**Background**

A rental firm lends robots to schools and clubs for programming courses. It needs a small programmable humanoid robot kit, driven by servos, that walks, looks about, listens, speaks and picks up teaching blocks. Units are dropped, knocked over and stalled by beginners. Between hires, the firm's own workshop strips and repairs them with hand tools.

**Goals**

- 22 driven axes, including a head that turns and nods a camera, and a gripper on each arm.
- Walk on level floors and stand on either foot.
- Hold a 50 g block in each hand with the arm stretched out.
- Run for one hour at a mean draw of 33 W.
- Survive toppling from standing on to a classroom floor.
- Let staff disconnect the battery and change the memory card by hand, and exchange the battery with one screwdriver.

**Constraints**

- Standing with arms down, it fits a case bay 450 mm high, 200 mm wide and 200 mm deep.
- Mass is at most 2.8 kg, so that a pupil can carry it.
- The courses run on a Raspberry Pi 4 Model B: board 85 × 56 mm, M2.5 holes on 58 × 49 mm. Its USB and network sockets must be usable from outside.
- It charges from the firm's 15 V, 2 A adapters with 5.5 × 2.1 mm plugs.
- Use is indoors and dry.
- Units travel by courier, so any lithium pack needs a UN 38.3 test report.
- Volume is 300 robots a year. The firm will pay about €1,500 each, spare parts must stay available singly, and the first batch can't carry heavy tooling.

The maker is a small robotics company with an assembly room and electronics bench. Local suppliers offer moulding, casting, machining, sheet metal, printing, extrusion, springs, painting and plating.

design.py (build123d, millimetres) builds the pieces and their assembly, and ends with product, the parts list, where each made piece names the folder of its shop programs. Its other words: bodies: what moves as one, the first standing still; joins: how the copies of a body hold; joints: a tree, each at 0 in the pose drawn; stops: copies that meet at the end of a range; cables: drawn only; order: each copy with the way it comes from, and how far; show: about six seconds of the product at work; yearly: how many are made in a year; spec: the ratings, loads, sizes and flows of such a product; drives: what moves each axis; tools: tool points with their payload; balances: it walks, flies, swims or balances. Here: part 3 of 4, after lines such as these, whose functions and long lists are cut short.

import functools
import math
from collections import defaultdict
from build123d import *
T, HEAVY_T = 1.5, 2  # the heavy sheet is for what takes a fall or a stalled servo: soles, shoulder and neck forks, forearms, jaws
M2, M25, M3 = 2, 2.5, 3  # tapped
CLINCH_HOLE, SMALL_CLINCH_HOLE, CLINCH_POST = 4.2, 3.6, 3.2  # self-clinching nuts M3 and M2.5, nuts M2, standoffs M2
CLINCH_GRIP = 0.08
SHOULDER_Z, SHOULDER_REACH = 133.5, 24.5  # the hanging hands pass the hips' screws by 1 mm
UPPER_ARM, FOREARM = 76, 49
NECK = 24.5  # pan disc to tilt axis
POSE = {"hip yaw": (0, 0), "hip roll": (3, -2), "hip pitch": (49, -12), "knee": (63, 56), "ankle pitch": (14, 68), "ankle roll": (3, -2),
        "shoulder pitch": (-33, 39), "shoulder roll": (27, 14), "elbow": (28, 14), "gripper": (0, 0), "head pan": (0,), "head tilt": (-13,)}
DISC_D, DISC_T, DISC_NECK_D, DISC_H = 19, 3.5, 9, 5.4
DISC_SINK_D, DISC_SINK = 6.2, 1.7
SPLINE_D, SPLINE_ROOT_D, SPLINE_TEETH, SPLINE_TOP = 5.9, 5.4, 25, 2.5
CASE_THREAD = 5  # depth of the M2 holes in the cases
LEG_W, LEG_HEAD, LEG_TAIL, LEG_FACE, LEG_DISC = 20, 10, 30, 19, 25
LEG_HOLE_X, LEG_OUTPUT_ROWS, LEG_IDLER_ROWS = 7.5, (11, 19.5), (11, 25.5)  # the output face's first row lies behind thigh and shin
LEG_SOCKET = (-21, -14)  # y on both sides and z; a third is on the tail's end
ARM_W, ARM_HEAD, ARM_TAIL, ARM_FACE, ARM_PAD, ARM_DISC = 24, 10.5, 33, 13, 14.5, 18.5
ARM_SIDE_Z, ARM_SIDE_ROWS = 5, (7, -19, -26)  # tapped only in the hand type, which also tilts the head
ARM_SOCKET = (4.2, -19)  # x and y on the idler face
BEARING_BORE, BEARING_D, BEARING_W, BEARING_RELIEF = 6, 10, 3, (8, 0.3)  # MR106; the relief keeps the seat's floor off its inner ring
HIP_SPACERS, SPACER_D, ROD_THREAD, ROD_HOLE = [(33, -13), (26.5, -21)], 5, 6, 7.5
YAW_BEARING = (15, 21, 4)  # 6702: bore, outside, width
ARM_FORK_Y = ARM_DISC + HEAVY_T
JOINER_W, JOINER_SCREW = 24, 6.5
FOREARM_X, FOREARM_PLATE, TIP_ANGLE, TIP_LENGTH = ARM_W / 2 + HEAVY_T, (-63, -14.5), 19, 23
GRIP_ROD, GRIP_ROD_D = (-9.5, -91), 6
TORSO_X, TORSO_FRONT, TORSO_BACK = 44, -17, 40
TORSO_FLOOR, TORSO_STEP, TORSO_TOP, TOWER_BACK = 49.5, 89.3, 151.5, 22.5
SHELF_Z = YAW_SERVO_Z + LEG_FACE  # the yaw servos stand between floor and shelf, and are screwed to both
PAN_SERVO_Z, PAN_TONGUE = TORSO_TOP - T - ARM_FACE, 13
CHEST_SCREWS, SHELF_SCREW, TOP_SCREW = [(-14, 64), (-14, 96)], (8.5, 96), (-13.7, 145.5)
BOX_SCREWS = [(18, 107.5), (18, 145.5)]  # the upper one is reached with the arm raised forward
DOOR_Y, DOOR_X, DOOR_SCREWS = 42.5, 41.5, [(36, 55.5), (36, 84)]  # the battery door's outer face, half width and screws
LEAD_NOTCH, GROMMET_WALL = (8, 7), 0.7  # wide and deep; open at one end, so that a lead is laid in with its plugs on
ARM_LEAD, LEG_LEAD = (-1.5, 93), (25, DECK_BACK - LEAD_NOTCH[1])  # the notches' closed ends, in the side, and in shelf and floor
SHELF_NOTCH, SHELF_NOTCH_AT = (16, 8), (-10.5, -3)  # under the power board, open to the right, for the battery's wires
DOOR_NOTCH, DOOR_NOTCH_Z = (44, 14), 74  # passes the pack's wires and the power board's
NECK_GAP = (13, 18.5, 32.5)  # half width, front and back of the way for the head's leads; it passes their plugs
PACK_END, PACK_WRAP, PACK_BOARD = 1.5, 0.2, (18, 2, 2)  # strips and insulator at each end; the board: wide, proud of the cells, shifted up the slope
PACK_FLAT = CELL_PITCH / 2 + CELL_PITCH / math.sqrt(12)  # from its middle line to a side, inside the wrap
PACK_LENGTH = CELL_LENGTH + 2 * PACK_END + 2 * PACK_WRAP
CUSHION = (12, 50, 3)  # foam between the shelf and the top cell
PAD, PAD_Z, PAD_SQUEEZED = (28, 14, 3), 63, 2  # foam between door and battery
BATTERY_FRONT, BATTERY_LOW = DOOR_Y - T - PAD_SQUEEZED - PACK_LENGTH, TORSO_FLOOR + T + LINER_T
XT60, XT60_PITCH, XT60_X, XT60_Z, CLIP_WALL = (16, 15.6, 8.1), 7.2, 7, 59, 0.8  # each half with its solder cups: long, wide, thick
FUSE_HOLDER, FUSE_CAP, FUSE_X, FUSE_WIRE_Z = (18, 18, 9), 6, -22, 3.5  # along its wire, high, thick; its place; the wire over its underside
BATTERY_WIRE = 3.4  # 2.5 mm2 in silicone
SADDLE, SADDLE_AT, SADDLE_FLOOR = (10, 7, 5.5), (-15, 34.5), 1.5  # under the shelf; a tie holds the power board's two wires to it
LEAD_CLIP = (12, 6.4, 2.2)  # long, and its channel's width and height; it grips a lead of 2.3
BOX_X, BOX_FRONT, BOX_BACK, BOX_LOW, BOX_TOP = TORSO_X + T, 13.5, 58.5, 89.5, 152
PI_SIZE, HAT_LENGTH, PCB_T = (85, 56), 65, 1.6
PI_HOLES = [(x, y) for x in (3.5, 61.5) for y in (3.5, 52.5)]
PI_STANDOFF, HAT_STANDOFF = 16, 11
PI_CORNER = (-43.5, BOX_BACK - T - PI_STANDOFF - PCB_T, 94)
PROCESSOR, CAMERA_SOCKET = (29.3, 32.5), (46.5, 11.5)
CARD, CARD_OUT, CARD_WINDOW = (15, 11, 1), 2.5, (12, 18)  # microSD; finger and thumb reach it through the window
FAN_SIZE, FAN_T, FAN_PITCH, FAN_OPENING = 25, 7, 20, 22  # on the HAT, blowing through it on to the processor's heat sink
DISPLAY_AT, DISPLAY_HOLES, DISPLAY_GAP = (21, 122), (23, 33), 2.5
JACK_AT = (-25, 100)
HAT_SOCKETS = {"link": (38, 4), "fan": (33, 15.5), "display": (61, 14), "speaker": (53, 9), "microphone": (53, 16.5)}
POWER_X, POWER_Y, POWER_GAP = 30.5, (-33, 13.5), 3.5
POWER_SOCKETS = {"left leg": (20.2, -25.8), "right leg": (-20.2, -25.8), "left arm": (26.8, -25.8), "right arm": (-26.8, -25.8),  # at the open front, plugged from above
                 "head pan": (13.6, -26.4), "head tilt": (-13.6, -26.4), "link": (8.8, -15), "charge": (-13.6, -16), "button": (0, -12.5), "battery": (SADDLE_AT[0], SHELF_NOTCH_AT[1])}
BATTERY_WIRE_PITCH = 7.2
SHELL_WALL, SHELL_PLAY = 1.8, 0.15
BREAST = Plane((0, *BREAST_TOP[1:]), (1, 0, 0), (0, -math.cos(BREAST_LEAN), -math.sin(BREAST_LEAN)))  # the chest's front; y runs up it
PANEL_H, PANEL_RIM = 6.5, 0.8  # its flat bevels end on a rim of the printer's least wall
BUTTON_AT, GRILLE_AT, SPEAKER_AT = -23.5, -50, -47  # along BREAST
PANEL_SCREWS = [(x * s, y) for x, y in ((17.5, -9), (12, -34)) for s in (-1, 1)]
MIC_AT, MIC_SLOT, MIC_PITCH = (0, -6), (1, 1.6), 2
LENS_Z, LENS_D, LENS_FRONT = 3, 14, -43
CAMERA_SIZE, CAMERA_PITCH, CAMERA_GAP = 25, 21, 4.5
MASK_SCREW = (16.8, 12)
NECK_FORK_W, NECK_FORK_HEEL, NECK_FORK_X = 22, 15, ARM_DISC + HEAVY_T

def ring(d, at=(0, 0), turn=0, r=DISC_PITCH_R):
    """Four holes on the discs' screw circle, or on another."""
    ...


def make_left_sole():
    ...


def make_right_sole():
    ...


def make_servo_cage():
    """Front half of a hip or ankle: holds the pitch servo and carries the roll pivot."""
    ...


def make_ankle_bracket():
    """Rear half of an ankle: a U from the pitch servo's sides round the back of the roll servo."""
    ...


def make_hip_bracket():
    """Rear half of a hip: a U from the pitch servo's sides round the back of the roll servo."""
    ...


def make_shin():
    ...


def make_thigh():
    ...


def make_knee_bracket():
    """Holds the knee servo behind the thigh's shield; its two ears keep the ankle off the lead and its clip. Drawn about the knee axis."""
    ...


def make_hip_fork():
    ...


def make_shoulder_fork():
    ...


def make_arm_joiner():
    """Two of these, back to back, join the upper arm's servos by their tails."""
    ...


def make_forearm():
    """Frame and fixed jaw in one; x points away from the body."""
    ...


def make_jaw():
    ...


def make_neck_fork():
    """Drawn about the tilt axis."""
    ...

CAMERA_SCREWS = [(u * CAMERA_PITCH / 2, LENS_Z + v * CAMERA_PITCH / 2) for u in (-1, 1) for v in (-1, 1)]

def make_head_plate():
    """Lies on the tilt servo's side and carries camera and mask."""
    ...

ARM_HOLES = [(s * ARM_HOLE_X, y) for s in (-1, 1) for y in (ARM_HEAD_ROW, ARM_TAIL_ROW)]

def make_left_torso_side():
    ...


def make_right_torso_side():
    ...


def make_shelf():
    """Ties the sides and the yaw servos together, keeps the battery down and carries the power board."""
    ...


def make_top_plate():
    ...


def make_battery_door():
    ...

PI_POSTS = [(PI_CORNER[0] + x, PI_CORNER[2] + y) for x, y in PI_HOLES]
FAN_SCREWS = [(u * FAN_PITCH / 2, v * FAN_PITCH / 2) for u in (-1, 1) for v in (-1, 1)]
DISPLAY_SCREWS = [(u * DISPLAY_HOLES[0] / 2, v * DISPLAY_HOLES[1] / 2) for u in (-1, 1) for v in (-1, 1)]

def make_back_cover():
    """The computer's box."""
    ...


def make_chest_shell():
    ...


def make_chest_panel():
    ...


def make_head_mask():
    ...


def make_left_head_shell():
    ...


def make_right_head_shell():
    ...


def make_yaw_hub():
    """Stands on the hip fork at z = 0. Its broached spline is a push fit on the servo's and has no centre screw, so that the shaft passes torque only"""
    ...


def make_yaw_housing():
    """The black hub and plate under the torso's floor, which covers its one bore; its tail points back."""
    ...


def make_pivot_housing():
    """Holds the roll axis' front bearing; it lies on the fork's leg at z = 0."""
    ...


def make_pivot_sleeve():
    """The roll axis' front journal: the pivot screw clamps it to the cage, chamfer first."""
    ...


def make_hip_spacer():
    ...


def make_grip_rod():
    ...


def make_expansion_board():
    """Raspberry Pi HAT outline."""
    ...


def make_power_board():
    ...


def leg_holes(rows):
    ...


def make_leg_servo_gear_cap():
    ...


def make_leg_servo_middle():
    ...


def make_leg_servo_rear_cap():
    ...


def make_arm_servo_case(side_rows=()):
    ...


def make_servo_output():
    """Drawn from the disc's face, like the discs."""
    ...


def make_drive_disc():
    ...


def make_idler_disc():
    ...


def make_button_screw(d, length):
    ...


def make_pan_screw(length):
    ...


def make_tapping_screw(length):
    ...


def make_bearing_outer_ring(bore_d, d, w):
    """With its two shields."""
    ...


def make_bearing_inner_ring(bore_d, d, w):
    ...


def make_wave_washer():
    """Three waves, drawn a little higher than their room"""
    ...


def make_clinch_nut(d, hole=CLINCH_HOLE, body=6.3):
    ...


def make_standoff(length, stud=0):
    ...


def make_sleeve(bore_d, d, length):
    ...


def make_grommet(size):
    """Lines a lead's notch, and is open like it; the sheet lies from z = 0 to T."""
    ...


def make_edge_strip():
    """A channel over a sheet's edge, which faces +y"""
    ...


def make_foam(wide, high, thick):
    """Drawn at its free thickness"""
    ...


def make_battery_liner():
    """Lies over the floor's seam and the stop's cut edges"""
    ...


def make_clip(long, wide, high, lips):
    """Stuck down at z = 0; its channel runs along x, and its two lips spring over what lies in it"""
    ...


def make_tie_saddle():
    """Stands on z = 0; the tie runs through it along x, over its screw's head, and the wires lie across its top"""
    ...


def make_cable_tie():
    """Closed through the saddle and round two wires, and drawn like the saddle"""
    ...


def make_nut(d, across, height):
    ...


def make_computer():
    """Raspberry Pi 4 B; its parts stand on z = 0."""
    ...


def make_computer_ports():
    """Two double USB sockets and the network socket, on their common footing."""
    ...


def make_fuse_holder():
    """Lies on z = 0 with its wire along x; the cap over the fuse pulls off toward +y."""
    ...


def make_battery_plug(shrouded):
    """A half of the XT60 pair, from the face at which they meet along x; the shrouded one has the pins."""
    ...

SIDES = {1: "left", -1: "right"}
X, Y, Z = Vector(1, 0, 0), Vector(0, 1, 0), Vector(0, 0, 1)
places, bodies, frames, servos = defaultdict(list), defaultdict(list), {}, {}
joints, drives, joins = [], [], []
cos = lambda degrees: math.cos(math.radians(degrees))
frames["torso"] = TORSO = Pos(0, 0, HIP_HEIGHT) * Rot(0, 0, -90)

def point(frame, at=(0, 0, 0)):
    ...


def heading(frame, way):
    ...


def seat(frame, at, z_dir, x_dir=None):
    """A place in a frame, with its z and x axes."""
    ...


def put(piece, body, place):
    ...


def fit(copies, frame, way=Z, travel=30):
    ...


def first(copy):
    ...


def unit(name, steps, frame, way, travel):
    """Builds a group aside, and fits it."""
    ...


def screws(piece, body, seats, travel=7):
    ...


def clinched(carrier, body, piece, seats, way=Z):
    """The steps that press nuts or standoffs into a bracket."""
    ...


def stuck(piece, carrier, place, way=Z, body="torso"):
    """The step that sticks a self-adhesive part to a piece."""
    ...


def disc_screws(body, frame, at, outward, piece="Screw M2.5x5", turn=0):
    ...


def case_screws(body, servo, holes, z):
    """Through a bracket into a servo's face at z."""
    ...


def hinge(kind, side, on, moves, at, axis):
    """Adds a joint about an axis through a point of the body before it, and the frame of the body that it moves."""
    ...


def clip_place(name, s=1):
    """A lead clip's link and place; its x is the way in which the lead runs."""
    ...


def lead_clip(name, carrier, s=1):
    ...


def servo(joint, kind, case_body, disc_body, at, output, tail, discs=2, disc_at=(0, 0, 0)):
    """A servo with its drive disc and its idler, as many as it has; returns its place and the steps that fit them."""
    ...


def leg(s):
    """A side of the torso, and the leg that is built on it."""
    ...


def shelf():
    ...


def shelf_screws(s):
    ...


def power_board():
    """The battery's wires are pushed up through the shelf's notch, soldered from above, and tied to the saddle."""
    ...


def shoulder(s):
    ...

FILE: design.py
def arm(s):
    side, hand = SIDES[s], Rot(0, 0, 90 - 90 * s)
    fork, upper, fore, jaw = (f"{side} {b}" for b in ("shoulder", "upper arm", "forearm", "jaw"))
    S, U = frames[fork], hinge("shoulder roll", s, fork, upper, (0, 0, 0), -Y * s)
    F, J = hinge("elbow", s, upper, fore, (0, 0, -UPPER_ARM), Y * s), hinge("gripper", s, fore, jaw, (0, 0, -FOREARM), Y * s)
    cheeks = lambda body: [disc_screws(body, frames[body], (0, u * ARM_FORK_Y, 0), Y * u) for u in (-1, 1)]

    halves, p = [U * Pos(0, 0, -UPPER_ARM / 2) * Rot(a, 0, 0) for a in (0, 180)], JOINER_SCREW
    top_half, low_half = (clinched(put("Arm joiner", upper, h), upper, "Clinch nut M2.5", [h * Pos(p, p, T), h * Pos(-p, -p, T)]) for h in halves)
    steps = [*top_half, *unit(f"{side} lower joiner", low_half, U, -Z, 10), *(screws("Screw M2.5x5", upper, [h * Pos(p, -p, T), h * Pos(-p, p, T)]) for h in halves)]
    for joint, disc_body, z, tail in (("shoulder roll", fork, 0, -Z), ("elbow", fore, -UPPER_ARM, Z)):
        place, discs = servo(f"{side} {joint}", "Arm", upper, disc_body, (0, 0, z), -Y, tail)
        steps += [*unit(f"{side} {joint} drive", discs, U, -tail, 15), *(case_screws(upper, place, [h for h in ARM_HOLES if h[1] < 0], u * ARM_FACE) for u in (-1, 1))]

    steps.append(lead_clip("upper arm", top_half[0]["put"][0], s))

    _, discs = servo(f"{side} gripper", "Hand", fore, jaw, (0, 0, -FOREARM), -Y, Z)
    lower = [first(put("Forearm", fore, F * hand)), bar := fit(put("Grip rod", fore, seat(F, (s * GRIP_ROD[0], -ARM_DISC, GRIP_ROD[1]), Y)), F, -X * s, 15)]
    lower += [screws("Screw M2.5x5", fore, [seat(F, (s * GRIP_ROD[0], u * ARM_FORK_Y, GRIP_ROD[1]), Y * u)]) for u in (-1, 1)]
    lower += [*unit(f"{side} gripper drive", discs, F, -X * s, 35), screws("Screw M2x6", fore, [seat(F, (s * FOREARM_X, u * ARM_SIDE_Z, -FOREARM - ARM_SIDE_ROWS[k]), X * s) for u in (-1, 1) for k in (0, 2)])]
    lower += [fit(put("Jaw", jaw, J * hand), J, -X * s, 30), *cheeks(jaw)]
    stops.append({"joint": f"{side} gripper", "at": 0, "between": [lower[-3]["put"][0], bar["put"][0]]})
    steps += [*unit(fore, lower, F, -Z, 30), *cheeks(fore)]
    return [fit(put("Shoulder fork", fork, S * hand), S, X * s, 10), disc_screws(fork, S, (s * (HEAVY_T - SHOULDER_REACH), 0, 0), X * s), *unit(f"{side} arm", steps, S, X * s, 40), *cheeks(fork)]


def through_sides(piece, spots, x=TORSO_X):
    return [screws(piece, "torso", [seat(TORSO, (s * x, *at), X * s) for at in spots], 11) for s in SIDES]

def top():
    hinge("head pan", 0, "torso", "neck", (0, 0, PAN_SERVO_Z + ARM_DISC + NECK), Z)
    pan, steps = servo("head pan", "Arm", "torso", "neck", (0, 0, PAN_SERVO_Z), Z, -Y, 1, (0, 0, -ARM_DISC - NECK))
    plate = put("Top plate", "torso", TORSO)
    nuts = clinched(plate, "torso", "Clinch nut M2", [seat(TORSO, (s * (TORSO_X - 2 * T), *at), -X * s) for s in SIDES for at in (TOP_SCREW, BOX_SCREWS[1])])
    steps += [*unit("top plate", [*nuts, stuck("Edge strip", plate, TORSO * Pos(0, NECK_GAP[1], TORSO_TOP - T), Y)], TORSO, Z, 20), case_screws("torso", pan, ARM_HOLES, ARM_FACE)]
    return [*unit("top", steps, TORSO, Z, 40), *through_sides("Screw M2x5", [TOP_SCREW])]


def head():
    N, H = frames["neck"], hinge("head tilt", 0, "neck", "head", (0, 0, 0), -X)
    _, steps = servo("head tilt", "Hand", "head", "neck", (0, 0, 0), X, Z)
    plate = -ARM_W / 2 - T
    side_screws = lambda y, way, spots: screws("Screw M2x6", "head", [seat(H, (x, y, -ARM_SIDE_ROWS[k]), way) for x, k in spots])
    carrier = clinched(put("Head plate", "head", H), "head", "Camera standoff", [seat(H, (x, plate + T, z), -Y) for x, z in CAMERA_SCREWS], -Z)
    steps.append(lead_clip("head", steps[0]["put"][0]))
    steps += [*unit("camera carrier", carrier, H, -Y, 10), side_screws(plate, -Y, [(s * ARM_SIDE_Z, k) for s in SIDES for k in (0, 2)]),
              fit(put("Camera", "head", seat(H, (0, plate - CAMERA_GAP, LENS_Z), -Y)), H, -Y, 10),
              screws("Screw M2x5", "head", [seat(H, (x, plate - CAMERA_GAP - PCB_T, z), -Y) for x, z in CAMERA_SCREWS], 10),
              fit(put("Head mask", "head", H), H, -Y, 70), screws("Tapping screw", "head", [seat(H, (s * MASK_SCREW[0], plate + T, MASK_SCREW[1]), Y) for s in SIDES], 8)]
    order = [fit(put("Neck fork", "neck", N), N, Z, 10), disc_screws("neck", N, (0, 0, HEAVY_T - NECK), Z), *unit("head", steps, H, Z, 40), *(disc_screws("neck", N, (s * NECK_FORK_X, 0, 0), X * s) for s in SIDES)]
    for s, side in SIDES.items():
        order += [fit(put(f"{side.title()} head shell", "head", H), H, X * s, 35), side_screws(ARM_W / 2 + T, Y, [(s * ARM_SIDE_Z, k) for k in (1, 2)])]
    return order


def chest():
    B = TORSO * BREAST.location
    shell, switch = put("Chest shell", "torso", TORSO), B * Pos(0, BUTTON_AT, PANEL_H)
    speaker, microphone = put("Speaker", "torso", B * Pos(0, SPEAKER_AT, -SHELL_WALL)), put("Microphone", "torso", B * Pos(*MIC_AT, -SHELL_WALL))
    joins.extend([[speaker, shell, "glue"], [microphone, shell, "glue"]])
    joints.append({"name": "power button", "type": "slide", "on": "torso", "moves": "button", "at": point(switch), "axis": heading(B, -Z), "range": [0, 2.5]})
    panel = [first(put("Chest panel", "torso", TORSO)), fit([put("Power switch", "torso", switch), put("Power button", "button", switch)], B, Z, 40),
             fit(put("Switch nut", "torso", switch * Pos(0, 0, -SHELL_WALL - 3)), B, -Z, 35)]
    steps = [first(shell), *unit("chest panel", panel, B, Z, 45), screws("Tapping screw", "torso", [seat(B, (*at, -SHELL_WALL), -Z) for at in PANEL_SCREWS], 8), fit([speaker, microphone], B, -Z, 10)]
    return [*unit("chest", steps, TORSO, -Y, 45), *through_sides("Chest screw", CHEST_SCREWS)]


PI = seat(TORSO, PI_CORNER, -Y, X)
HAT = PI * Pos(0, 0, HAT_STANDOFF)
INNER_BACK = BOX_BACK - T
FAN = HAT * Pos(*PROCESSOR, PCB_T)
DISPLAY = seat(TORSO, (DISPLAY_AT[0], INNER_BACK - DISPLAY_GAP, DISPLAY_AT[1]), Y, -X)
JACK = seat(TORSO, (JACK_AT[0], BOX_BACK, JACK_AT[1]), Y)


def back_box():
    outside = lambda spots: [seat(TORSO, (x, BOX_BACK, z), Y) for x, z in spots]
    joints.append({"name": "fan", "type": "hinge", "on": "torso", "moves": "fan rotor", "at": point(FAN), "axis": heading(FAN, Z)})
    fan = [put("Fan frame", "torso", FAN), put("Fan rotor", "fan rotor", FAN)]
    computer, ports, sink = put("Computer", "torso", PI), put("Computer ports", "torso", PI), put("Heat sink", "torso", PI * Pos(*PROCESSOR, 2.4))
    clip, card = (put(name, "torso", PI * Pos(-CARD_OUT, PI_SIZE[1] / 2, -PCB_T - CARD[2])) for name in ("Card clip", "Memory card"))
    joins.extend([[ports, computer, "solder"], [clip, computer, "solder"], [card, clip, "clamp"], [sink, computer, "glue"]])
    cover = put("Back cover", "torso", TORSO)
    hat = [first(put("Expansion board", "torso", HAT)), fit(fan, FAN, Z, 15), screws("Screw M2.5x12", "torso", [FAN * Pos(*at, FAN_T) for at in FAN_SCREWS], 14),
           screws("Fan nut", "torso", [seat(FAN, (*at, -PCB_T), -Z) for at in FAN_SCREWS])]
    steps = [*clinched(cover, "torso", "Display standoff", [seat(DISPLAY, (*at, DISPLAY_GAP + T), -Z) for at in DISPLAY_SCREWS], -Z),
             stuck("Edge strip", cover, TORSO * Pos(0, NECK_GAP[2], BOX_TOP - T) * Rot(0, 0, 180), Y),
             lead_clip("neck", cover), fit(put("Charge socket", "torso", JACK), JACK, Z, 16), fit(put("Socket nut", "torso", JACK * Pos(0, 0, -T - 2)), JACK, -Z, 15),
             fit(put("Display", "torso", DISPLAY), PI, Z, 50), screws("Screw M2x5", "torso", [seat(DISPLAY, (*at, -PCB_T), -Z) for at in DISPLAY_SCREWS]),
             fit([put("Computer standoff", "torso", PI * Pos(*at, -PCB_T - PI_STANDOFF)) for at in PI_HOLES], PI, Z, 50), screws("Screw M2.5x5", "torso", outside(PI_POSTS)),
             fit([computer, ports, clip], PI, Z, 40), fit(sink, PI, Z, 30), screws("Board standoff", "torso", [PI * Pos(*at) for at in PI_HOLES], 30),
             *unit("expansion board", hat, PI, Z, 20), screws("Screw M2.5x5", "torso", [HAT * Pos(*at, PCB_T) for at in PI_HOLES])]
    return [*unit("back box", steps, TORSO, Y, 30), *through_sides("Screw M2x6", BOX_SCREWS, BOX_X), fit(card, TORSO, -X, 18)]


BATTERY_PLUG = seat(TORSO, (XT60_X, DOOR_Y + CLIP_WALL, XT60_Z), Y, X)
FUSE_Z = XT60_Z + XT60_PITCH / 2
FUSE = seat(TORSO, (FUSE_X, DOOR_Y + CLIP_WALL, FUSE_Z), Y, -X)


def battery():
    """Plug and main fuse are reached without a tool; both unclip from the door, behind which the pack slides out."""
    pack = [put(name, "torso", TORSO * Pos(0, BATTERY_FRONT, BATTERY_LOW + PACK_WRAP + PACK_FLAT)) for name in ("Battery", "Battery wrap")]
    door = put("Battery door", "torso", TORSO)
    clips = [stuck("Plug clip", door, BATTERY_PLUG * Pos(-XT60[0] / 3, 0, -CLIP_WALL)), stuck("Fuse clip", door, FUSE * Pos(0, BATTERY_WIRE + 1.5, -CLIP_WALL) * Rot(0, 0, 90))]
    steps = [first(door), stuck("Battery pad", door, seat(TORSO, (0, DOOR_Y - T, PAD_Z), -Y)), stuck("Door grommet", door, seat(TORSO, (0, DOOR_Y, DOOR_NOTCH_Z), -Y), Y) | {"travel": 17}, *clips]
    inlet, holder, plug = put("Battery inlet", "torso", BATTERY_PLUG), put("Fuse holder", "torso", FUSE), put("Battery plug", "torso", BATTERY_PLUG)
    joins.extend([held, clip["put"][0], "clamp"] for held, clip in zip((inlet, holder), clips))
    return [stuck("Battery liner", "Left torso side-1", TORSO, Y) | {"travel": 75}, fit(pack, TORSO, Y, 75), *unit("door", steps, TORSO, Y, 30),
            screws("Screw M2x5", "torso", [seat(TORSO, (s * x, DOOR_Y, z), Y) for s in SIDES for x, z in DOOR_SCREWS]), fit(inlet, TORSO, X, 18), fit(holder, TORSO, Z, 12), fit(plug, TORSO, X, 12)]


# The limbs' harnesses are laid over the shelf and into their open notches before the shoulder servos go in. The leads of the expansion board are plugged into it on the bench.
# All are then plugged into the power board through the open front; the chest's leads reach it while it lies beside the robot.
stops = []
order = [*leg(1), *shelf(), *shelf_screws(1), *unit("right side", leg(-1), TORSO, -X, 60), *shelf_screws(-1), *power_board(),
         *shoulder(1), *shoulder(-1), *top(), *back_box(), *arm(1), *arm(-1), *head(), *battery(), *chest()]


# ---------------------------------------------------------------- leads

TRUNK, BUS_LEAD, THIN_LEAD, WIRE, FAN_WIRE, CAMERA_LEAD, FLAT_END = 2.3, 1.5, 1.6, 1.2, 1, 2.3, 0.6  # flat leads by their thickness, and without their plugs
POLES = {-1: "red rubber", 1: "black rubber"}
HAT_FACE, POWER_FACE = PI_CORNER[1] - HAT_STANDOFF - PCB_T, SHELF_Z + T + POWER_GAP + PCB_T
PLUG_H, LIMB_PLUG_H, SPLICE_GAP = 8, 14, 4
PLUG_OUT, TAIL_BEND, LANE = 2.5, 5.5, 2  # a bus plug stands so far out of its servo; the bend of the tail behind it; from a clip's middle to a lead beside the trunk
PACK_BACK, CUP_Y = BATTERY_FRONT + PACK_LENGTH, DOOR_Y + CLIP_WALL + XT60[2] / 2
BATTERY_BOWS = {"plus": ((11, (0, 3, 10)), (11, (0, 0, 1))), "minus": ((13, (0, 5, 10)), (11, (0, 3, 10)))}  # radius and lean of the half turns outside the door: the board's wire, the pack's
LEG_SOCKETS = [((0, -LEG_TAIL, LEG_SOCKET[1]), -Y), *(((s * LEG_W / 2, *LEG_SOCKET), X * s) for s in SIDES)]
ARM_SOCKETS = [((s * ARM_SOCKET[0], ARM_SOCKET[1], -ARM_PAD), -Z) for s in SIDES]
# How each lead lies between its fixed points in this pose, with the slack that its joints need: link, place, direction.
# The first group is drawn for the left side, and serves the right one mirrored.
# Each loop hangs between two clips, and is 2 to 5 longer than its joints pull it: about 78 at the hip, 70 at thigh and knee, 93 at the ankle, 105 at the neck.
WAYS = {
    "leg trunk": [("torso", (29.5, -24, 126.5), (9, 4, 2)), ("torso", (40, -17.5, 119.5), (3, 2, -10)), ("torso", (32.5, -22.5, 94.5), (-3, 5, -8)), ("torso", (33, 9, 92), (-1, 10, -1)),
                  ("torso", (33, 19.5, 92), (-1, 8, -1)), ("torso", (26.5, 35.5, 91.5), (-5, 7, -6)), ("torso", (23, 38, 81.5), (-1, -3, -9))],
    "leg outlet": [("torso", (LEG_LEAD[0], 34, TORSO_FLOOR), (0, 5, -10))],
    "hip": [("hip", (-9.5, 27.5, 31.5), (-8, -4, -4)), ("hip", (-17, 33, 7), (1, 4, -10)), ("hip", (-16, 37, -14), (0, -2, -10)), ("hip", (-16.5, 28, -28), (-1, -9, -7)), ("hip", (-19, 4, -34.5), (3, -9, 1))],
    "hip yaw": [("torso", (28, 35, 73.3), (3, 9, 5))],
    "hip roll": [("hip", (-2.5, 54.5, 32), (-5, 11, 1)), ("hip", (-11, 59, 33), (-10, 1, -1)), ("hip", (-16.5, 59, 30.5), (-7, 0, -8))],
    "hip pitch": [("hip", (-14.5, 2, -33), (-5, 8, -2)), ("hip", (-15, 15, -32), (3, 8, 6))],
    "knee": [("thigh", (-17, 12, -41.5), (-2, -6, 7)), ("thigh", (-16, 4.5, -39), (3, -7, -2))],
    "ankle pitch": [("ankle", (-10.5, 22.5, 22.5), (-10, -8, -2))],
    "ankle roll": [("ankle", (-17.5, 36.5, 10), (0, 8, -5)), ("ankle", (-15.5, 61.5, -2), (-2, 9, -5)), ("ankle", (-6.5, 84, -14), (8, 2, 6)), ("ankle", (-14.5, 61, 7), (-7, -5, 6))],
    "arm trunk": [("torso", (19.5, -21.5, 122), (-7, 4, 2)), ("torso", (11.5, -7.5, 121.5), (-1, 8, -6))],
    "arm outlet": [("torso", (18.5, -10.5, 98.5), (10, -4, -2))],
    "shoulder roll": [("upper arm", (3, 19.5, -22.5), (3, -3, 9))],
    "elbow": [("upper arm", (3, 19.5, -54), (3, -4, -9))],

    "left hip loop": [("torso", (4, 45.5, 39.5), (-6, 8, 3)), ("left hip", (-20.5, 64.5, 38), (8, 5, -5))],
    "right hip loop": [("torso", (-7.5, 46, 41), (7, 7, 3)), ("right hip", (21.5, 66, 39.5), (-7, 5, -3))],
    "left thigh loop": [("left hip", (8.5, -3.5, -33), (9, 2, -5)), ("left thigh", (17, 29, -58), (1, -10, -6)), ("left thigh", (15.5, 16.5, -57.5), (-4, -7, 5))],
    "right thigh loop": [("right hip", (-13.5, 0, -33.5), (-9, 5, -5)), ("right thigh", (-20.5, 21.5, -39.5), (4, 5, -8)), ("right thigh", (-17.5, 22, -46), (3, -3, -7)), ("right thigh", (-13.5, 15.5, -51.5), (6, -7, -3))],
    "left knee loop": [("left thigh", (-14.5, 16.5, -54.5), (-5, 8, -3)), ("left shin", (-15.5, 15, -26), (-1, -9, -3)), ("left shin", (-14.5, -7.5, -21.5), (6, -7, 4))],
    "right knee loop": [("right thigh", (14, 15, -55.5), (6, 5, -5)), ("right shin", (16, 10, -26.5), (2, -9, -2)), ("right shin", (14, -8, -21.5), (-6, -6, 4))],
    "left ankle loop": [("left shin", (11, -9.5, -19.5), (7, 5, -2)), ("left shin", (12, 39.5, -21), (0, 3, -10)), ("left ankle", (12.5, 24.5, 24), (-7, -2, -8))],
    "right ankle loop": [("right shin", (-15, -5.5, -20), (-4, 7, -1)), ("right shin", (-16, 8, -22), (1, 10, -2)), ("right ankle", (-15.5, 20, 26.5), (3, 6, -7))],
    "left shoulder": [("torso", (58, 6, 103.5), (4, 7, 6)), ("torso", (54, 23.5, 126), (-2, 4, 9)), ("left upper arm", (-1, 31.5, 2), (8, -2, -5))],
    "right shoulder": [("torso", (-55.5, 2, 100), (-7, 5, 5)), ("torso", (-55.5, 30, 123.5), (-6, 7, 4)), ("right upper arm", (-8.5, 32.5, 6.5), (-4, -2, -9))],
    "left gripper": [("left upper arm", (-9, 22.5, -66), (-5, 5, -7)), ("left forearm", (-13, 28, -4.5), (0, 6, -8)), ("left forearm", (-7.5, 28, -29.5), (3, -9, -3))],
    "right gripper": [("right upper arm", (9, 20, -66.5), (2, 4, -9)), ("right forearm", (10.5, 24.5, -4.5), (-1, 2, -10)), ("right forearm", (8, 26.5, -30.5), (-6, -7, -4))],
    "head pan": [("torso", (9, -22.5, 113), (-6, 5, 6))],
    "head tilt": [("torso", (-10.5, -15.5, 116), (2, 7, 3)), ("torso", (-7, 8, 121.5), (0, 10, 4)), ("torso", (-7, 18, 136.5), (0, 1, 5)), ("torso", (-5.5, 24.5, 150), (1, 7, 6))],
    "tilt loop": [("torso", (-10, 57, 156), (-7, 7, 4)), ("neck", (-40, 39.5, -18), (1, -9, -1)), ("neck", (-30, 27.5, -19.5), (9, -3, 0))],
    "tilt plug": [("head", (-10.5, -14, -12), (-9, -6, 4)), ("head", (-17.5, -15.5, -6.5), (-8, 2, 8)), ("head", (-21.5, -13, -1.5), (-4, 5, 8))],
    "camera": [("torso", (3, 17.5, 108), (0, -6, 5)), ("torso", (1.5, 14.5, 134.5), (-1, 2, 7)), ("torso", (-0.5, 22, 148.5), (-1, 7, 7))],
    "camera loop": [("torso", (18.5, 63, 155.5), (10, -2, 0)), ("torso", (29, 36.5, 155.5), (-4, -9, 1)), ("neck", (16, 27, -22.5), (-10, -3, 4))],
    "link": [("torso", (1, 8.5, 103.5), (6, -5, 6)), ("torso", (7, 1, 110.5), (4, -8, 4)), ("torso", (9.5, -9.5, 111.5), (0, -9, -4))],
    "charge": [("torso", (-10.5, -10, 112.5), (3, 8, 5)), ("torso", (-7.5, 0.5, 114), (1, 10, -1)), ("torso", (-11, 17, 100.5), (-6, 8, -9)), ("torso", (-21, 30.5, 93), (-5, 8, 4)), ("torso", (-25, 46.5, 93.5), (0, 7, 9))],
    "display": [("torso", (17.5, 13.5, 102), (0, -2, -11)), ("torso", (19, 32.5, 92), (2, 12, 1)), ("torso", (20, 39.5, 92.5), (2, 10, 1))],
    "fan": [("torso", (-12.5, 11.5, 104), (-5, -1, -9)), ("torso", (-20.5, 18, 100), (-5, 8, 4))],
    "speaker": [("torso", (6, -4, 109.5), (0, -9, 5)), ("torso", (17, -14.5, 128), (0, -4, 9)), ("torso", (19, -27, 138.5), (1, -10, -1)), ("torso", (16.5, -35.5, 121), (-2, 0, -10))],
    "microphone": [("torso", (3.5, -2, 113.5), (-1, -10, 1)), ("torso", (17, -18, 119.5), (9, -1, 4)), ("torso", (33, -15.5, 141.5), (5, -7, 5)), ("torso", (29, -35, 135.5), (-6, -4, -7))],
    "button": [("torso", (-7, -17, 114), (-5, -7, 5)), ("torso", (-13.5, -23.5, 126.5), (-1, 4, 9)), ("torso", (-14, -4.5, 129), (-1, 7, -7)), ("torso", (-10, 0, 119), (6, -2, -8))],
    "plus to saddle": [("torso", (-15.5, 3, 86), (-1, 6, -9)), ("torso", (-16.5, 13, 80), (0, 12, -2))],
    "minus to saddle": [("torso", (-14.5, -2.5, 84.5), (1, 6, -6)), ("torso", (-12.5, 12.5, 79.5), (0, 12, 0))],
    "plus to door": [("torso", (-24, 51.5, 83.5), (-9, 6, 1))],
    "minus to door": [("torso", (-20.5, 54, 80), (-7, 8, -2))],
    "plus from pack": [("torso", (9.5, PACK_BACK, 81), (1, 2, 0)), ("torso", (14.5, 45, 82.5), (7, 5, 3))],
    "minus from pack": [("torso", (10, PACK_BACK, 77), (0, 1, 0)), ("torso", (17, 52, 76.5), (5, 3, 0))],
}


def via(body, at, way):
    return [body, point(frames[body], at), heading(frames[body], way)]


def inside(at, way):
    return via("torso", at, way)


def on_chest(at, way):
    return ["torso", point(TORSO * BREAST.location, at), heading(TORSO * BREAST.location, way)]


def lies(name, s=None):
    """The stations of a way; with s, of one that serves both sides."""
    return [via(body if body in frames else f"{SIDES[s]} {body}", (x * (s or 1), y, z), (u * (s or 1), v, w)) for body, (x, y, z), (u, v, w) in WAYS[name]]


def socket(joint, toward, off=0):
    """Into the servo's socket that lies furthest toward that side of its link, or so far before it."""
    body, place, kind = servos[joint]
    at, outward = max(LEG_SOCKETS if kind == "Leg" else ARM_SOCKETS, key=lambda s: Vector(point(place, s[0])).dot(Vector(heading(frames[body], toward))))
    return [body, point(place, Vector(at) + outward * off), heading(place, -outward)]


def lead(d, *stations, finish="black rubber"):
    return {"d": d, "finish": finish, "through": list(stations)}


def twin(*stations, d=WIRE):
    """A red and a black wire side by side in the torso."""
    aside = Vector(heading(TORSO, X)) * (d / 2 + 0.1)
    return [lead(d, *([body, list(Vector(at) + aside * u), way] for body, at, way in stations), finish=colour) for u, colour in POLES.items()]


def tap(joint, toward, way):
    """The splice at which a trunk runs that way past a servo's plug, and the tail from it into the plug."""
    body, at, _ = before = socket(joint, toward, SPLICE_GAP)
    return [body, at, heading(frames[body], way)], lead(BUS_LEAD, before, socket(joint, toward))


def curl(end, side, radius, angle):
    """An arc that runs into a station, round a centre on that side of it."""
    body, at, way = end
    at, way, side = Vector(at), Vector(way), Vector(heading(frames[body], side))
    return [[body, list(at + (side * (1 - cos(a)) - way * cos(90 - a)) * radius), list(way * cos(a) - side * cos(90 - a))] for a in range(angle, -1, -30)]


def plugged(joint, toward, side=None):
    """Through a plug into a servo's socket; with a side, after a quarter turn from there."""
    back = socket(joint, toward, PLUG_OUT)
    return [*(curl(back, side, TAIL_BEND, 90) if side else [back]), socket(joint, toward)]


def clipped(name, s=1, lanes=(0, 0), ends=(-1, 1)):
    """Through a clip, from one end and lane to another."""
    (body, place), (long, _, high) = clip_place(name, s), LEAD_CLIP
    return [[body, point(place, (end * long / 2, s * lane * LANE, CLIP_WALL + high / 2)), heading(place, X * (ends[1] - ends[0]))] for end, lane in zip(ends, lanes)]


def power_plug(name, high=PLUG_H):
    return [inside((*POWER_SOCKETS[name], POWER_FACE + z), Z) for z in (0, high)]


def hat_plug(name, high=PLUG_H):
    x, z = HAT_SOCKETS[name]
    return [inside((PI_CORNER[0] + x, HAT_FACE - y, PI_CORNER[2] + z), -Y) for y in (0, high)]


def backward(stations):
    return [[body, at, [-v for v in way]] for body, at, way in reversed(stations)]


def leg_harness(s):
    """The trunk is clipped to every link, and each splice lies in a clip, so that no tail or plug is bent or pulled as the leg moves.
    At the ankle it crosses from inside the shin's web to behind the pitch servo, and so never lies under the web's edge."""
    side = SIDES[s]
    loop = lambda name: lies(f"{side} {name} loop")
    tail = lambda joint, clip, way, lane, *socket_at: lead(BUS_LEAD, *clipped(clip, s, (0, lane), (-way, way)), *lies(joint, s), *plugged(f"{side} {joint}", *socket_at))
    return [lead(TRUNK, *power_plug(f"{side} leg", LIMB_PLUG_H), *lies("leg trunk", s), *clipped("hip yaw", s), *lies("leg outlet", s), *loop("hip"), *clipped("hip roll", s), *lies("hip", s),
                 *clipped("hip pitch", s), *loop("thigh"), *clipped("knee", s), *loop("knee"), *clipped("shin", s), *loop("ankle"), *clipped("ankle roll", s, ends=(-1, 0))),
            tail("hip yaw", "hip yaw", -1, -1, Y, -Z), tail("hip roll", "hip roll", -1, -1, -X * s, Z), tail("hip pitch", "hip pitch", -1, -1, Y, -Z),
            tail("knee", "knee", 1, 1, Z), tail("ankle pitch", "ankle roll", 1, -1, Y), tail("ankle roll", "ankle roll", 1, 1, -X * s, -Z)]


def arm_harness(s):
    """Its trunk ends in the clip behind the upper arm, which takes the loop's pull off the plugs."""
    side = SIDES[s]
    pitch, tail = tap(f"{side} shoulder pitch", -Y, -Z)
    notch = inside((s * TORSO_X, ARM_LEAD[0], ARM_LEAD[1] + LEAD_NOTCH[1] / 2), X * s)
    clip = lambda lane, up: clipped("upper arm", s, (-lane / 2, -lane / 2), (0, -up))
    return [lead(TRUNK, *power_plug(f"{side} arm", LIMB_PLUG_H), *lies("arm trunk", s), pitch), tail,
            lead(TRUNK, pitch, *lies("arm outlet", s), notch, *lies(f"{side} shoulder"), *backward(clip(-1, 1))),
            lead(BUS_LEAD, *clip(1, 1), *lies("shoulder roll", s), socket(f"{side} shoulder roll", X * s)),
            lead(BUS_LEAD, *clip(1, -1), *lies("elbow", s), socket(f"{side} elbow", X * s)),
            lead(BUS_LEAD, *clip(-1, -1), *lies(f"{side} gripper"), socket(f"{side} gripper", -X * s))]  # plugged before its servo goes into the forearm


def battery_wires(u, colour):
    """From the power board's pad down through the shelf's notch, under the tie, and out of the door's notch to the inlet, plus by way of the main fuse; and from the pack to its plug."""
    pole, (x, y), z = "plus" if u < 0 else "minus", POWER_SOCKETS["battery"], XT60_Z - u * XT60_PITCH / 2
    outside = lambda at, way=X: inside((at, CUP_Y, z), way)
    bow = lambda k, end: curl(end, BATTERY_BOWS[pole][k][1], BATTERY_BOWS[pole][k][0], 180)
    tied = [inside((x + u * BATTERY_WIRE / 2, SADDLE_AT[1] + v * SADDLE[1] / 2, SHELF_Z - SADDLE[2] - BATTERY_WIRE / 2), Y) for v in (-1, 1)]
    board = [inside((x, y - u * BATTERY_WIRE_PITCH / 2, POWER_FACE - PCB_T), -Z), *lies(f"{pole} to saddle"), *tied, *lies(f"{pole} to door"), *bow(0, outside(FUSE_X - FUSE_HOLDER[0] / 2))]
    inlet, pack = outside(XT60_X - XT60[0]), [*lies(f"{pole} from pack"), *bow(1, outside(XT60_X + XT60[0], -X))]
    runs = [board, [outside(FUSE_X + FUSE_HOLDER[0] / 2), inlet], pack] if u < 0 else [[*board, inlet], pack]
    return [lead(BATTERY_WIRE, *run, finish=colour) for run in runs]


def over_neck(lane, loop):
    """From the clip on the back cover, to which a lead rises under the neck fork's sweep, to the clip under the tilt servo."""
    return [*clipped("neck", 1, (lane, lane)), *lies(loop), *clipped("head", 1, (lane, lane))]


camera_port = lambda y: inside((PI_CORNER[0] + CAMERA_SOCKET[0], y, PI_CORNER[2] + CAMERA_SOCKET[1]), -Y)
CAMERA_END = [*(via("head", (0, y, -12.5), -Y) for y in (-11, -14)), via("head", (0, -ARM_W / 2 - T - CAMERA_GAP + 1, LENS_Z - CAMERA_SIZE / 2), Z)]

# Rails
#   Pack    11.1 V (12.6 full), 30 A, 60 A in bursts: battery, two wires of 2.5 mm2, XT60 outside the door, and right at its inlet the 25 A blade fuse, ahead of every wire inside the frame.
#   Bus     11.1 V, 25 A: from that fuse through a P-channel transistor of 1.4 milliohm (1.4 W at 25 A, hot), which the latching chest button switches; releasing it cuts all drives.
#           All 22 servos at their rated torque take 20.5 A; a stall of all at once opens the fuse.
#   5 V     3 A: step-down converter on the expansion board, fed by the three-wire link (3 A fuse), for computer (through the 40-pin header), amplifier and fan.
#   3.3 V   0.1 A: linear regulator on the 5 V rail, for bus buffer, inertial sensor, display and microphone.
#   Charge  15 V, 2 A from an adapter (14 to 24 V will do): barrel socket, two-wire lead, and on the power board a step-down charger (CN3763), which gives 1.5 A up to 12.6 V and ends when the current has fallen;
#           through a 3 A fuse into the pack's protection board, which balances the cells and watches their thermistor. A lower or reversed supply doesn't charge.
# Loads
#   Servos  each has its own H-bridge, angle sensor and stall cut-out (2.7 A), and no brake; the expansion board's half-duplex buffer addresses them over the third core.
#           None is chained through another: each keyed 3 A plug feeds one servo, by a tail of 3 x 0.34 mm2 that is spliced to its limb's trunk of 3 x 1 mm2.
#           Leg: 6 servos, 5.6 A rated, 16.2 A stalled; 10 A slow fuse.  Arm: 4 servos, 3.7 A rated, 10.8 A stalled; 7 A slow fuse.  Each trunk has an MR30 plug (15 A, 30 A in bursts).
#           Head pan and head tilt: each its own lead, 3 A plug and 3 A fuse.
#   Camera  round micro-coaxial lead, which bends and twists every way, with flat ends behind its two clips: 22 ways at the camera, 15 through the board's slot to the computer's camera socket.
#   Microphone five-wire lead, I2S.  Inertial sensor: on the expansion board, I2C.  Display and its three keys: seven-wire lead, I2C and three inputs.
#   Button  four-wire lead for contact and lamp, each behind a resistor.  Speaker: two-wire lead from the amplifier, JST PH plug.  Fan: two-wire lead from the 5 V rail, JST ZH plug; neither fits the other's socket.
cables = [
    *(c for s in SIDES for c in leg_harness(s) + arm_harness(s)),
    lead(BUS_LEAD, *power_plug("head pan"), *lies("head pan"), socket("head pan", X)),
    lead(BUS_LEAD, *power_plug("head tilt"), *lies("head tilt"), *over_neck(1, "tilt loop"), *lies("tilt plug"), *plugged("head tilt", -Y, -Z)),
    lead(FLAT_END, camera_port(PI_CORNER[1] - 5.5), camera_port(HAT_FACE - 3)), lead(FLAT_END, *CAMERA_END),
    lead(CAMERA_LEAD, camera_port(HAT_FACE - 3), *lies("camera"), *over_neck(-1, "camera loop"), CAMERA_END[0]),
    *(c for pole in POLES.items() for c in battery_wires(*pole)),
    lead(BUS_LEAD, *hat_plug("link"), *lies("link"), *backward(power_plug("link"))),
    *twin(*power_plug("charge"), *lies("charge"), inside((JACK_AT[0], 47.5, JACK_AT[1] - 3.3), Z)),
    *twin(*hat_plug("fan"), *lies("fan"), inside((PI_CORNER[0] + PROCESSOR[0] - 5, HAT_FACE - FAN_T / 2, PI_CORNER[2] + PROCESSOR[1] - FAN_SIZE / 2), Z), d=FAN_WIRE),
    *twin(*hat_plug("speaker"), *lies("speaker"), on_chest((5, SPEAKER_AT + 8, -SHELL_WALL - 3.7), -Y)),
    lead(THIN_LEAD, *hat_plug("display", 6), *lies("display"), inside((DISPLAY_AT[0] + 2, 50.9, DISPLAY_AT[1] - 18), Z)),
    lead(THIN_LEAD, *hat_plug("microphone", 6), *lies("microphone"), on_chest((MIC_AT[0] + 9, MIC_AT[1], -SHELL_WALL - 5.5), -X)),
    lead(THIN_LEAD, *power_plug("button"), *lies("button"), on_chest((0, BUTTON_AT + 4, PANEL_H - 33), Z)),
]


def stance(seconds, **turns):
    """A step of the show. Angles are from upright, as in POSE; a pair is (left, right)."""
    move = {}
    for key, angles in turns.items():
        kind = key.replace("_", " ")
        move |= {f"{side} {kind}".strip(): a - drawn for side, a, drawn in zip(("left", "right") if len(POSE[kind]) > 1 else ("",), angles, POSE[kind])}
    return {"move": move, "seconds": seconds}


show = [
    stance(0.7, hip_roll=(0, 0), ankle_roll=(0, 0), hip_pitch=(28, 52), knee=(56, 92), ankle_pitch=(28, 40), shoulder_pitch=(0, 0), shoulder_roll=(24, 24), elbow=(14, 14)),
    stance(0.7, hip_roll=(-2, 3), ankle_roll=(-2, 3), hip_pitch=(-12, 49), knee=(56, 63), ankle_pitch=(68, 14), shoulder_pitch=(39, -33), head_pan=(-30,)),
    stance(0.9, hip_yaw=(11, -11), hip_roll=(7, -7), ankle_roll=(7, -7), hip_pitch=(31, 31), knee=(63, 63), ankle_pitch=(32, 32), shoulder_pitch=(0, 0), shoulder_roll=(105, 105), elbow=(-45, -45), head_pan=(65,), head_tilt=(10,)),
    stance(1, hip_yaw=(-9, 9), hip_roll=(-7, 7), ankle_roll=(-7, 7), shoulder_pitch=(70, 70), shoulder_roll=(12, 12), elbow=(25, 25), gripper=(60, 60), head_pan=(0,), head_tilt=(-25,)),
    stance(0.6, hip_yaw=(0, 0), hip_roll=(0, 0), ankle_roll=(0, 0), elbow=(45, 45), gripper=(0, 0)),
    stance(0.9, hip_pitch=(10, 10), knee=(22, 22), ankle_pitch=(12, 12), shoulder_pitch=(110, 110), elbow=(30, 30), head_tilt=(40,)),
    stance(1.2, **{kind.replace(" ", "_"): angles for kind, angles in POSE.items()}),
]

# ---------------------------------------------------------------- pieces

def made(name, material, finish, **more):
    return {name: {"folder": name.lower().replace(" ", "_"), "material": material, "finish": finish, **more}}


def bought(name, what, finish, material=None, grams=None, **more):
    return {name: {"bought": what, "finish": finish, **({"material": material, "grams": grams} if material else {}), **more}}


def thread(d, start, end, male=False, pitch=None):
    return {"male": male, "d": d, "pitch": pitch or {M2: 0.4, M25: 0.45, M3: 0.5}[d], "from": list(start), "to": list(end)}


def case_threads(holes, z):
    return [thread(M2, (*at, z), (*at, z - math.copysign(CASE_THREAD, z))) for at in holes]


def stub_thread(disc):
    return thread(M3, (0, 0, DISC_SINK - disc), (0, 0, DISC_SINK - disc + 7))


SHEET_PIECES = ["Left sole", "Right sole", "Servo cage", "Ankle bracket", "Hip bracket", "Shin", "Thigh", "Hip fork", "Shoulder fork",
                "Arm joiner", "Forearm", "Jaw", "Neck fork", "Head plate", "Left torso side", "Right torso side", "Shelf", "Top plate", "Battery door", "Back cover"]
SHEET, SILVER, BLACK, GREY, ORANGE = "aluminium 5052-H32", "aluminium", "black anodised", "#9a9da0 paint", "#f97a30 paint"
LEG_SERVO = "serial bus servo 40 x 20 x 38, 12 V, 2.9 N m, metal gears, aluminium middle case, double shaft"
ARM_SERVO = "serial bus servo 43 x 24 x 29, 12 V, 2.9 N m, metal gears, double shaft"
HAND_SERVO = ARM_SERVO + ", side mounting"
PIVOT_BEARING, HUB_BEARING = "ball bearing MR106ZZ 6 x 10 x 3", "ball bearing 6702ZZ 15 x 21 x 4, 580 N static"
POWER_SWITCH = "panel push button 16 mm, latching, flush, 3 A, lit 12 V"
COMPUTER = "Raspberry Pi 4 Model B computer, 5 V 6 W"
PACK = "lithium-ion battery pack of three 18650 cells, 3S 11.1 V 3000 mAh, 30 A, 60 A burst, with balancing protection board and thermistor"
COOLING_FAN = "axial fan 25 x 25 x 7, 5 V 0.5 W"
PLUG_PAIR = "XT60 plug pair, 30 A, 60 A burst"
output_thread = [thread(M3, (0, 0, -SPLINE_TOP), (0, 0, -SPLINE_TOP - 7))]
disc_threads = [thread(M25, (x, y, 0), (x, y, -DISC_T)) for x, y, _ in ring(M25)]
arm_threads = [*case_threads(ARM_HOLES, ARM_FACE), *case_threads(ARM_HOLES, -ARM_FACE), stub_thread(ARM_DISC)]
side_threads = [thread(M2, (s * ARM_W / 2, row, u * ARM_SIDE_Z), (s * (ARM_W / 2 - CASE_THREAD), row, u * ARM_SIDE_Z)) for s in SIDES for u in SIDES for row in ARM_SIDE_ROWS]
entries = [
    *(made(name, SHEET, SILVER) for name in SHEET_PIECES), made("Knee bracket", SHEET, BLACK),
    made("Yaw hub", "aluminium 6061-T6", SILVER), made("Yaw housing", "aluminium 6061-T6", BLACK),
    made("Pivot housing", "aluminium 6061-T6", BLACK), made("Pivot sleeve", "brass C360", "brass"),
    made("Hip spacer", "aluminium 6061-T6", SILVER), made("Grip rod", "aluminium 6061-T6", SILVER),
    made("Chest shell", "PA12", GREY), made("Chest panel", "PA12", ORANGE), made("Head mask", "PA12", GREY), made("Left head shell", "PA12", ORANGE), made("Right head shell", "PA12", ORANGE),
    made("Expansion board", "FR4", "green"), made("Power board", "FR4", "green"),
    bought("Leg servo gear cap", LEG_SERVO, "black plastic", "PA6-GF30", 20, threads=case_threads(leg_holes(LEG_OUTPUT_ROWS), LEG_FACE)),
    bought("Leg servo middle", LEG_SERVO, "#9a9be0 paint", "aluminium", 27),
    bought("Leg servo rear cap", LEG_SERVO, "black plastic", "PA6-GF30", 8, threads=[*case_threads(leg_holes(LEG_IDLER_ROWS), -LEG_FACE), stub_thread(LEG_DISC)]),
    bought("Leg servo output", LEG_SERVO, "steel", "steel", 3, threads=output_thread),
    bought("Arm servo case", ARM_SERVO, "black plastic", "aluminium", 52, threads=arm_threads),
    bought("Arm servo output", ARM_SERVO, "steel", "steel", 3, threads=output_thread),
    bought("Hand servo case", HAND_SERVO, "black plastic", "aluminium", 52, threads=arm_threads + side_threads),
    bought("Hand servo output", HAND_SERVO, "steel", "steel", 3, threads=output_thread),
    bought("Drive disc", "servo disc 19 mm, 25-tooth spline, 4 x M2.5", BLACK, "aluminium", 2.5, threads=disc_threads),
    bought("Idler disc", "servo idler disc 19 mm, bushed, 4 x M2.5", BLACK, "aluminium", 2.3, threads=disc_threads),

    bought("Bearing outer ring", PIVOT_BEARING, "steel", "bearing steel 100Cr6", 0.5), bought("Bearing inner ring", PIVOT_BEARING, "steel", "bearing steel 100Cr6", 0.2),
    bought("Yaw bearing outer ring", HUB_BEARING, "steel", "bearing steel 100Cr6", 2.2), bought("Yaw bearing inner ring", HUB_BEARING, "steel", "bearing steel 100Cr6", 1.2),
    bought("Wave washer", "wave spring washer for bearing 6702, 20.6 x 17.4 x 0.25, 30 N", "bright steel", "spring steel", 0.2, flexible=True),
    bought("Clinch nut M3", "CLINCH M3", "zinc steel"), bought("Clinch nut M2.5", "CLINCH M2.5", "zinc steel"),
    bought("Clinch nut M2", "miniature self-clinching nut M2 for a 3.6 hole", "stainless steel", "stainless steel 303", 0.15, threads=[thread(M2, (0, 0, 1.5), (0, 0, -0.9))]),
    # Every machine screw goes in with removable threadlocker of a grade that is safe on plastics.
    bought("Screw M2x5", "ISO7045 M2x5", "blackened steel"), bought("Screw M2x6", "ISO7045 M2x6", "blackened steel"), bought("Screw M2x8", "ISO7045 M2x8", "blackened steel"),
    bought("Screw M2.5x5", "ISO7380 M2.5x5", "blackened steel"), bought("Screw M2.5x12", "ISO7380 M2.5x12", "blackened steel"),
    bought("Centre screw", "ISO7380 M3x6", "blackened steel"), bought("Pivot screw", "ISO7380 M3x8", "stainless steel"),
    bought("Tapping screw", "TAPPING 2.2x6.5", "blackened steel"), bought("Chest screw", "TAPPING 2.2x9.5", "blackened steel"),
    bought("Fan nut", "ISO4032 M2.5", "zinc steel"),
    bought("Computer standoff", "hexagon standoff M2.5 x 16, female-female", "brass", "brass", 2.4, threads=[thread(M25, (0, 0, z), (0, 0, abs(z - ROD_THREAD))) for z in (0, PI_STANDOFF)]),
    bought("Board standoff", "hexagon standoff M2.5 x 11 + 6, male-female", "brass", "brass", 2, threads=[thread(M25, (0, 0, 0), (0, 0, -6), True), thread(M25, (0, 0, HAT_STANDOFF), (0, 0, HAT_STANDOFF - ROD_THREAD))]),
    bought("Camera standoff", "self-clinching standoff M2 x 6, flush head", "zinc steel", "zinc steel", 0.25, threads=[thread(M2, (0, 0, T + CAMERA_GAP), (0, 0, 0))]),
    bought("Display standoff", "self-clinching standoff M2 x 4, flush head", "zinc steel", "zinc steel", 0.17, threads=[thread(M2, (0, 0, T + DISPLAY_GAP), (0, 0, 0))]),
    bought("Shelf standoff", "self-clinching standoff M2 x 5, flush head", "zinc steel", "zinc steel", 0.2, threads=[thread(M2, (0, 0, T + POWER_GAP), (0, 0, 0))]),
    bought("Grommet", "self-adhesive edge grommet strip for 1.5 sheet, cut to 20", "black rubber", "rubber", 0.1), bought("Edge strip", "self-adhesive edge grommet strip for 1.5 sheet, cut to 24", "black rubber", "rubber", 0.1),
    bought("Shelf grommet", "self-adhesive edge grommet strip for 1.5 sheet, cut to 30", "black rubber", "rubber", 0.15),
    bought("Door grommet", "self-adhesive edge grommet strip for 1.5 sheet, cut to 70", "black rubber", "rubber", 0.3),
    bought("Battery pad", "self-adhesive foam pad 28 x 14 x 3", "black foam", "foam", 0.1), bought("Battery cushion", "self-adhesive foam pad 12 x 50 x 3", "black foam", "foam", 0.15),
    bought("Battery liner", "self-adhesive foam tape 30 x 1, cut to 94", "black foam", "foam", 0.3),
    bought("Lead clip", "self-adhesive clip for a flat lead 6.4 x 2.3", "black plastic", "PA6", 0.2), bought("Plug clip", "self-adhesive clip for an XT60 plug", "black plastic", "PA6", 0.4),
    bought("Fuse clip", "self-adhesive clip 18 x 9", "black plastic", "PA6", 0.3), bought("Tie saddle", "cable tie saddle 10 x 7 x 5.5 for an M2 screw", "black plastic", "PA6", 0.3),
    bought("Cable tie", "cable tie 2.5 x 100, nylon, 80 N", "black plastic", "PA6", 0.3, flexible=True),
    bought("Fuse holder", "in-line holder with cap and low-profile mini blade fuse, 25 A 32 V", "black plastic", "PA6", 4),
    bought("Battery inlet", PLUG_PAIR, "yellow plastic", "PA6", 3.3), bought("Battery plug", PLUG_PAIR, "yellow plastic", "PA6", 3.4),
    bought("Computer", COMPUTER, "green", "FR4", 30), bought("Computer ports", COMPUTER, "nickel", "zinc steel", 16),
    bought("Card clip", COMPUTER, "nickel", "stainless steel 304", 0.2, flexible=True), bought("Memory card", "microSD memory card 32 GB", "black plastic", "PC", 0.25),
    bought("Heat sink", "self-adhesive heat sink 14 x 14 x 6", SILVER, "aluminium", 2),
    bought("Battery", PACK, "dark grey plastic", "lithium-ion cells", 152), bought("Battery wrap", PACK, "#c0281e plastic", "PVC", 3),
    bought("Camera", "camera module 1080p, 170 degree M12 lens, 25 mm board, 22-way CSI", "black plastic", "FR4", 12),
    bought("Display", "OLED display module 0.96 inch with three keys, I2C", "black plastic", "FR4", 5),
    bought("Fan frame", COOLING_FAN, "black plastic", "PBT-GF30", 2.9), bought("Fan rotor", COOLING_FAN, "dark grey plastic", "PBT-GF30", 1.8),
    bought("Speaker", "small loudspeaker 28 x 5 with film cone, 8 ohm, 0.5 W", "zinc steel", "zinc steel", 5.5), bought("Microphone", "I2S microphone module 18 x 8, 3.3 V", "green", "FR4", 1),
    bought("Power switch", POWER_SWITCH, "stainless steel", "stainless steel 304", 13.7, threads=[thread(16, (0, 0, 0), (0, 0, -15), True, 1)]),
    bought("Power button", POWER_SWITCH, "stainless steel", "stainless steel 304", 2.3),
    bought("Switch nut", "panel nut M16 x 1", "nickel", "brass", 2.4, threads=[thread(16, (0, 0, 0), (0, 0, 3), pitch=1)]),
    bought("Charge socket", "JACK 5.5x2.1", "black plastic"), bought("Socket nut", "panel nut M8 x 1", "nickel", "brass", 0.6, threads=[thread(8, (0, 0, 0), (0, 0, 2), pitch=1)]),
]


def copies(name, piece):
    return [place * piece for place in places[name]]


if __name__ == "__main__":
    assembly = Compound(children=[
        *copies("Left sole", make_left_sole()),  # Left sole
        *copies("Right sole", make_right_sole()),  # Right sole
        *copies("Servo cage", make_servo_cage()),  # Servo cage
        *copies("Ankle bracket", make_ankle_bracket()),  # Ankle bracket
        *copies("Hip bracket", make_hip_bracket()),  # Hip bracket
        *copies("Shin", make_shin()),  # Shin
        *copies("Thigh", make_thigh()),  # Thigh
        *copies("Hip fork", make_hip_fork()),  # Hip fork
        *copies("Shoulder fork", make_shoulder_fork()),  # Shoulder fork
        *copies("Arm joiner", make_arm_joiner()),  # Arm joiner
        *copies("Forearm", make_forearm()),  # Forearm
        *copies("Jaw", make_jaw()),  # Jaw
        *copies("Neck fork", make_neck_fork()),  # Neck fork
        *copies("Head plate", make_head_plate()),  # Head plate
        *copies("Left torso side", make_left_torso_side()),  # Left torso side
        *copies("Right torso side", make_right_torso_side()),  # Right torso side
        *copies("Shelf", make_shelf()),  # Shelf
        *copies("Top plate", make_top_plate()),  # Top plate
        *copies("Battery door", make_battery_door()),  # Battery door
        *copies("Back cover", make_back_cover()),  # Back cover
        *copies("Knee bracket", make_knee_bracket()),  # Knee bracket
        *copies("Yaw hub", make_yaw_hub()),  # Yaw hub
        *copies("Yaw housing", make_yaw_housing()),  # Yaw housing
        *copies("Pivot housing", make_pivot_housing()),  # Pivot housing
        *copies("Pivot sleeve", make_pivot_sleeve()),  # Pivot sleeve
        *copies("Hip spacer", make_hip_spacer()),  # Hip spacer
        *copies("Grip rod", make_grip_rod()),  # Grip rod
        *copies("Chest shell", make_chest_shell()),  # Chest shell
        *copies("Chest panel", make_chest_panel()),  # Chest panel
        *copies("Head mask", make_head_mask()),  # Head mask
        *copies("Left head shell", make_left_head_shell()),  # Left head shell
        *copies("Right head shell", make_right_head_shell()),  # Right head shell
        *copies("Expansion board", make_expansion_board()),  # Expansion board
        *copies("Power board", make_power_board()),  # Power board
        *copies("Leg servo gear cap", make_leg_servo_gear_cap()),  # Leg servo gear cap
        *copies("Leg servo middle", make_leg_servo_middle()),  # Leg servo middle
        *copies("Leg servo rear cap", make_leg_servo_rear_cap()),  # Leg servo rear cap
        *copies("Leg servo output", make_servo_output()),  # Leg servo output
        *copies("Arm servo case", make_arm_servo_case()),  # Arm servo case
        *copies("Arm servo output", make_servo_output()),  # Arm servo output
        *copies("Hand servo case", make_arm_servo_case(ARM_SIDE_ROWS)),  # Hand servo case
        *copies("Hand servo output", make_servo_output()),  # Hand servo output
        *copies("Drive disc", make_drive_disc()),  # Drive disc
        *copies("Idler disc", make_idler_disc()),  # Idler disc
        *copies("Bearing outer ring", make_bearing_outer_ring(BEARING_BORE, BEARING_D, BEARING_W)),  # Bearing outer ring
        *copies("Bearing inner ring", make_bearing_inner_ring(BEARING_BORE, BEARING_D, BEARING_W)),  # Bearing inner ring
        *copies("Yaw bearing outer ring", make_bearing_outer_ring(*YAW_BEARING)),  # Yaw bearing outer ring
        *copies("Yaw bearing inner ring", make_bearing_inner_ring(*YAW_BEARING)),  # Yaw bearing inner ring
        *copies("Wave washer", make_wave_washer()),  # Wave washer
        *copies("Clinch nut M3", make_clinch_nut(M3)),  # Clinch nut M3
        *copies("Clinch nut M2.5", make_clinch_nut(M25)),  # Clinch nut M2.5
        *copies("Clinch nut M2", make_clinch_nut(M2, SMALL_CLINCH_HOLE + CLINCH_GRIP, 4.1)),  # Clinch nut M2
        *copies("Screw M2x5", make_pan_screw(5)),  # Screw M2x5
        *copies("Screw M2x6", make_pan_screw(6)),  # Screw M2x6
        *copies("Screw M2x8", make_pan_screw(8)),  # Screw M2x8
        *copies("Screw M2.5x5", make_button_screw(M25, 5)),  # Screw M2.5x5
        *copies("Screw M2.5x12", make_button_screw(M25, 12)),  # Screw M2.5x12
        *copies("Centre screw", make_button_screw(M3, 6)),  # Centre screw
        *copies("Pivot screw", make_button_screw(M3, 8)),  # Pivot screw
        *copies("Tapping screw", make_tapping_screw(6.5)),  # Tapping screw
        *copies("Chest screw", make_tapping_screw(9.5)),  # Chest screw
        *copies("Fan nut", make_nut(M25, 5, 2)),  # Fan nut
        *copies("Computer standoff", make_standoff(PI_STANDOFF)),  # Computer standoff
        *copies("Board standoff", make_standoff(HAT_STANDOFF, 6)),  # Board standoff
        *copies("Camera standoff", make_sleeve(M2, CLINCH_POST + CLINCH_GRIP, T + CAMERA_GAP)),  # Camera standoff
        *copies("Display standoff", make_sleeve(M2, CLINCH_POST + CLINCH_GRIP, T + DISPLAY_GAP)),  # Display standoff
        *copies("Shelf standoff", make_sleeve(M2, CLINCH_POST + CLINCH_GRIP, T + POWER_GAP)),  # Shelf standoff
        *copies("Grommet", make_grommet(LEAD_NOTCH)),  # Grommet
        *copies("Shelf grommet", make_grommet(SHELF_NOTCH)),  # Shelf grommet
        *copies("Door grommet", make_grommet(DOOR_NOTCH)),  # Door grommet
        *copies("Edge strip", make_edge_strip()),  # Edge strip
        *copies("Battery pad", make_foam(*PAD)),  # Battery pad
        *copies("Battery cushion", make_foam(*CUSHION)),  # Battery cushion
        *copies("Battery liner", make_battery_liner()),  # Battery liner
        *copies("Lead clip", make_clip(*LEAD_CLIP, 2.2)),  # Lead clip
        *copies("Plug clip", make_clip(10, *XT60[1:], 3.5)),  # Plug clip
        *copies("Fuse clip", make_clip(6, FUSE_HOLDER[0], FUSE_HOLDER[2], 3)),  # Fuse clip
        *copies("Tie saddle", make_tie_saddle()),  # Tie saddle
        *copies("Cable tie", make_cable_tie()),  # Cable tie
        *copies("Fuse holder", make_fuse_holder()),  # Fuse holder
        *copies("Battery inlet", make_battery_plug(True)),  # Battery inlet
        *copies("Battery plug", make_battery_plug(False)),  # Battery plug
        *copies("Computer", make_computer()),  # Computer
        *copies("Computer ports", make_computer_ports()),  # Computer ports
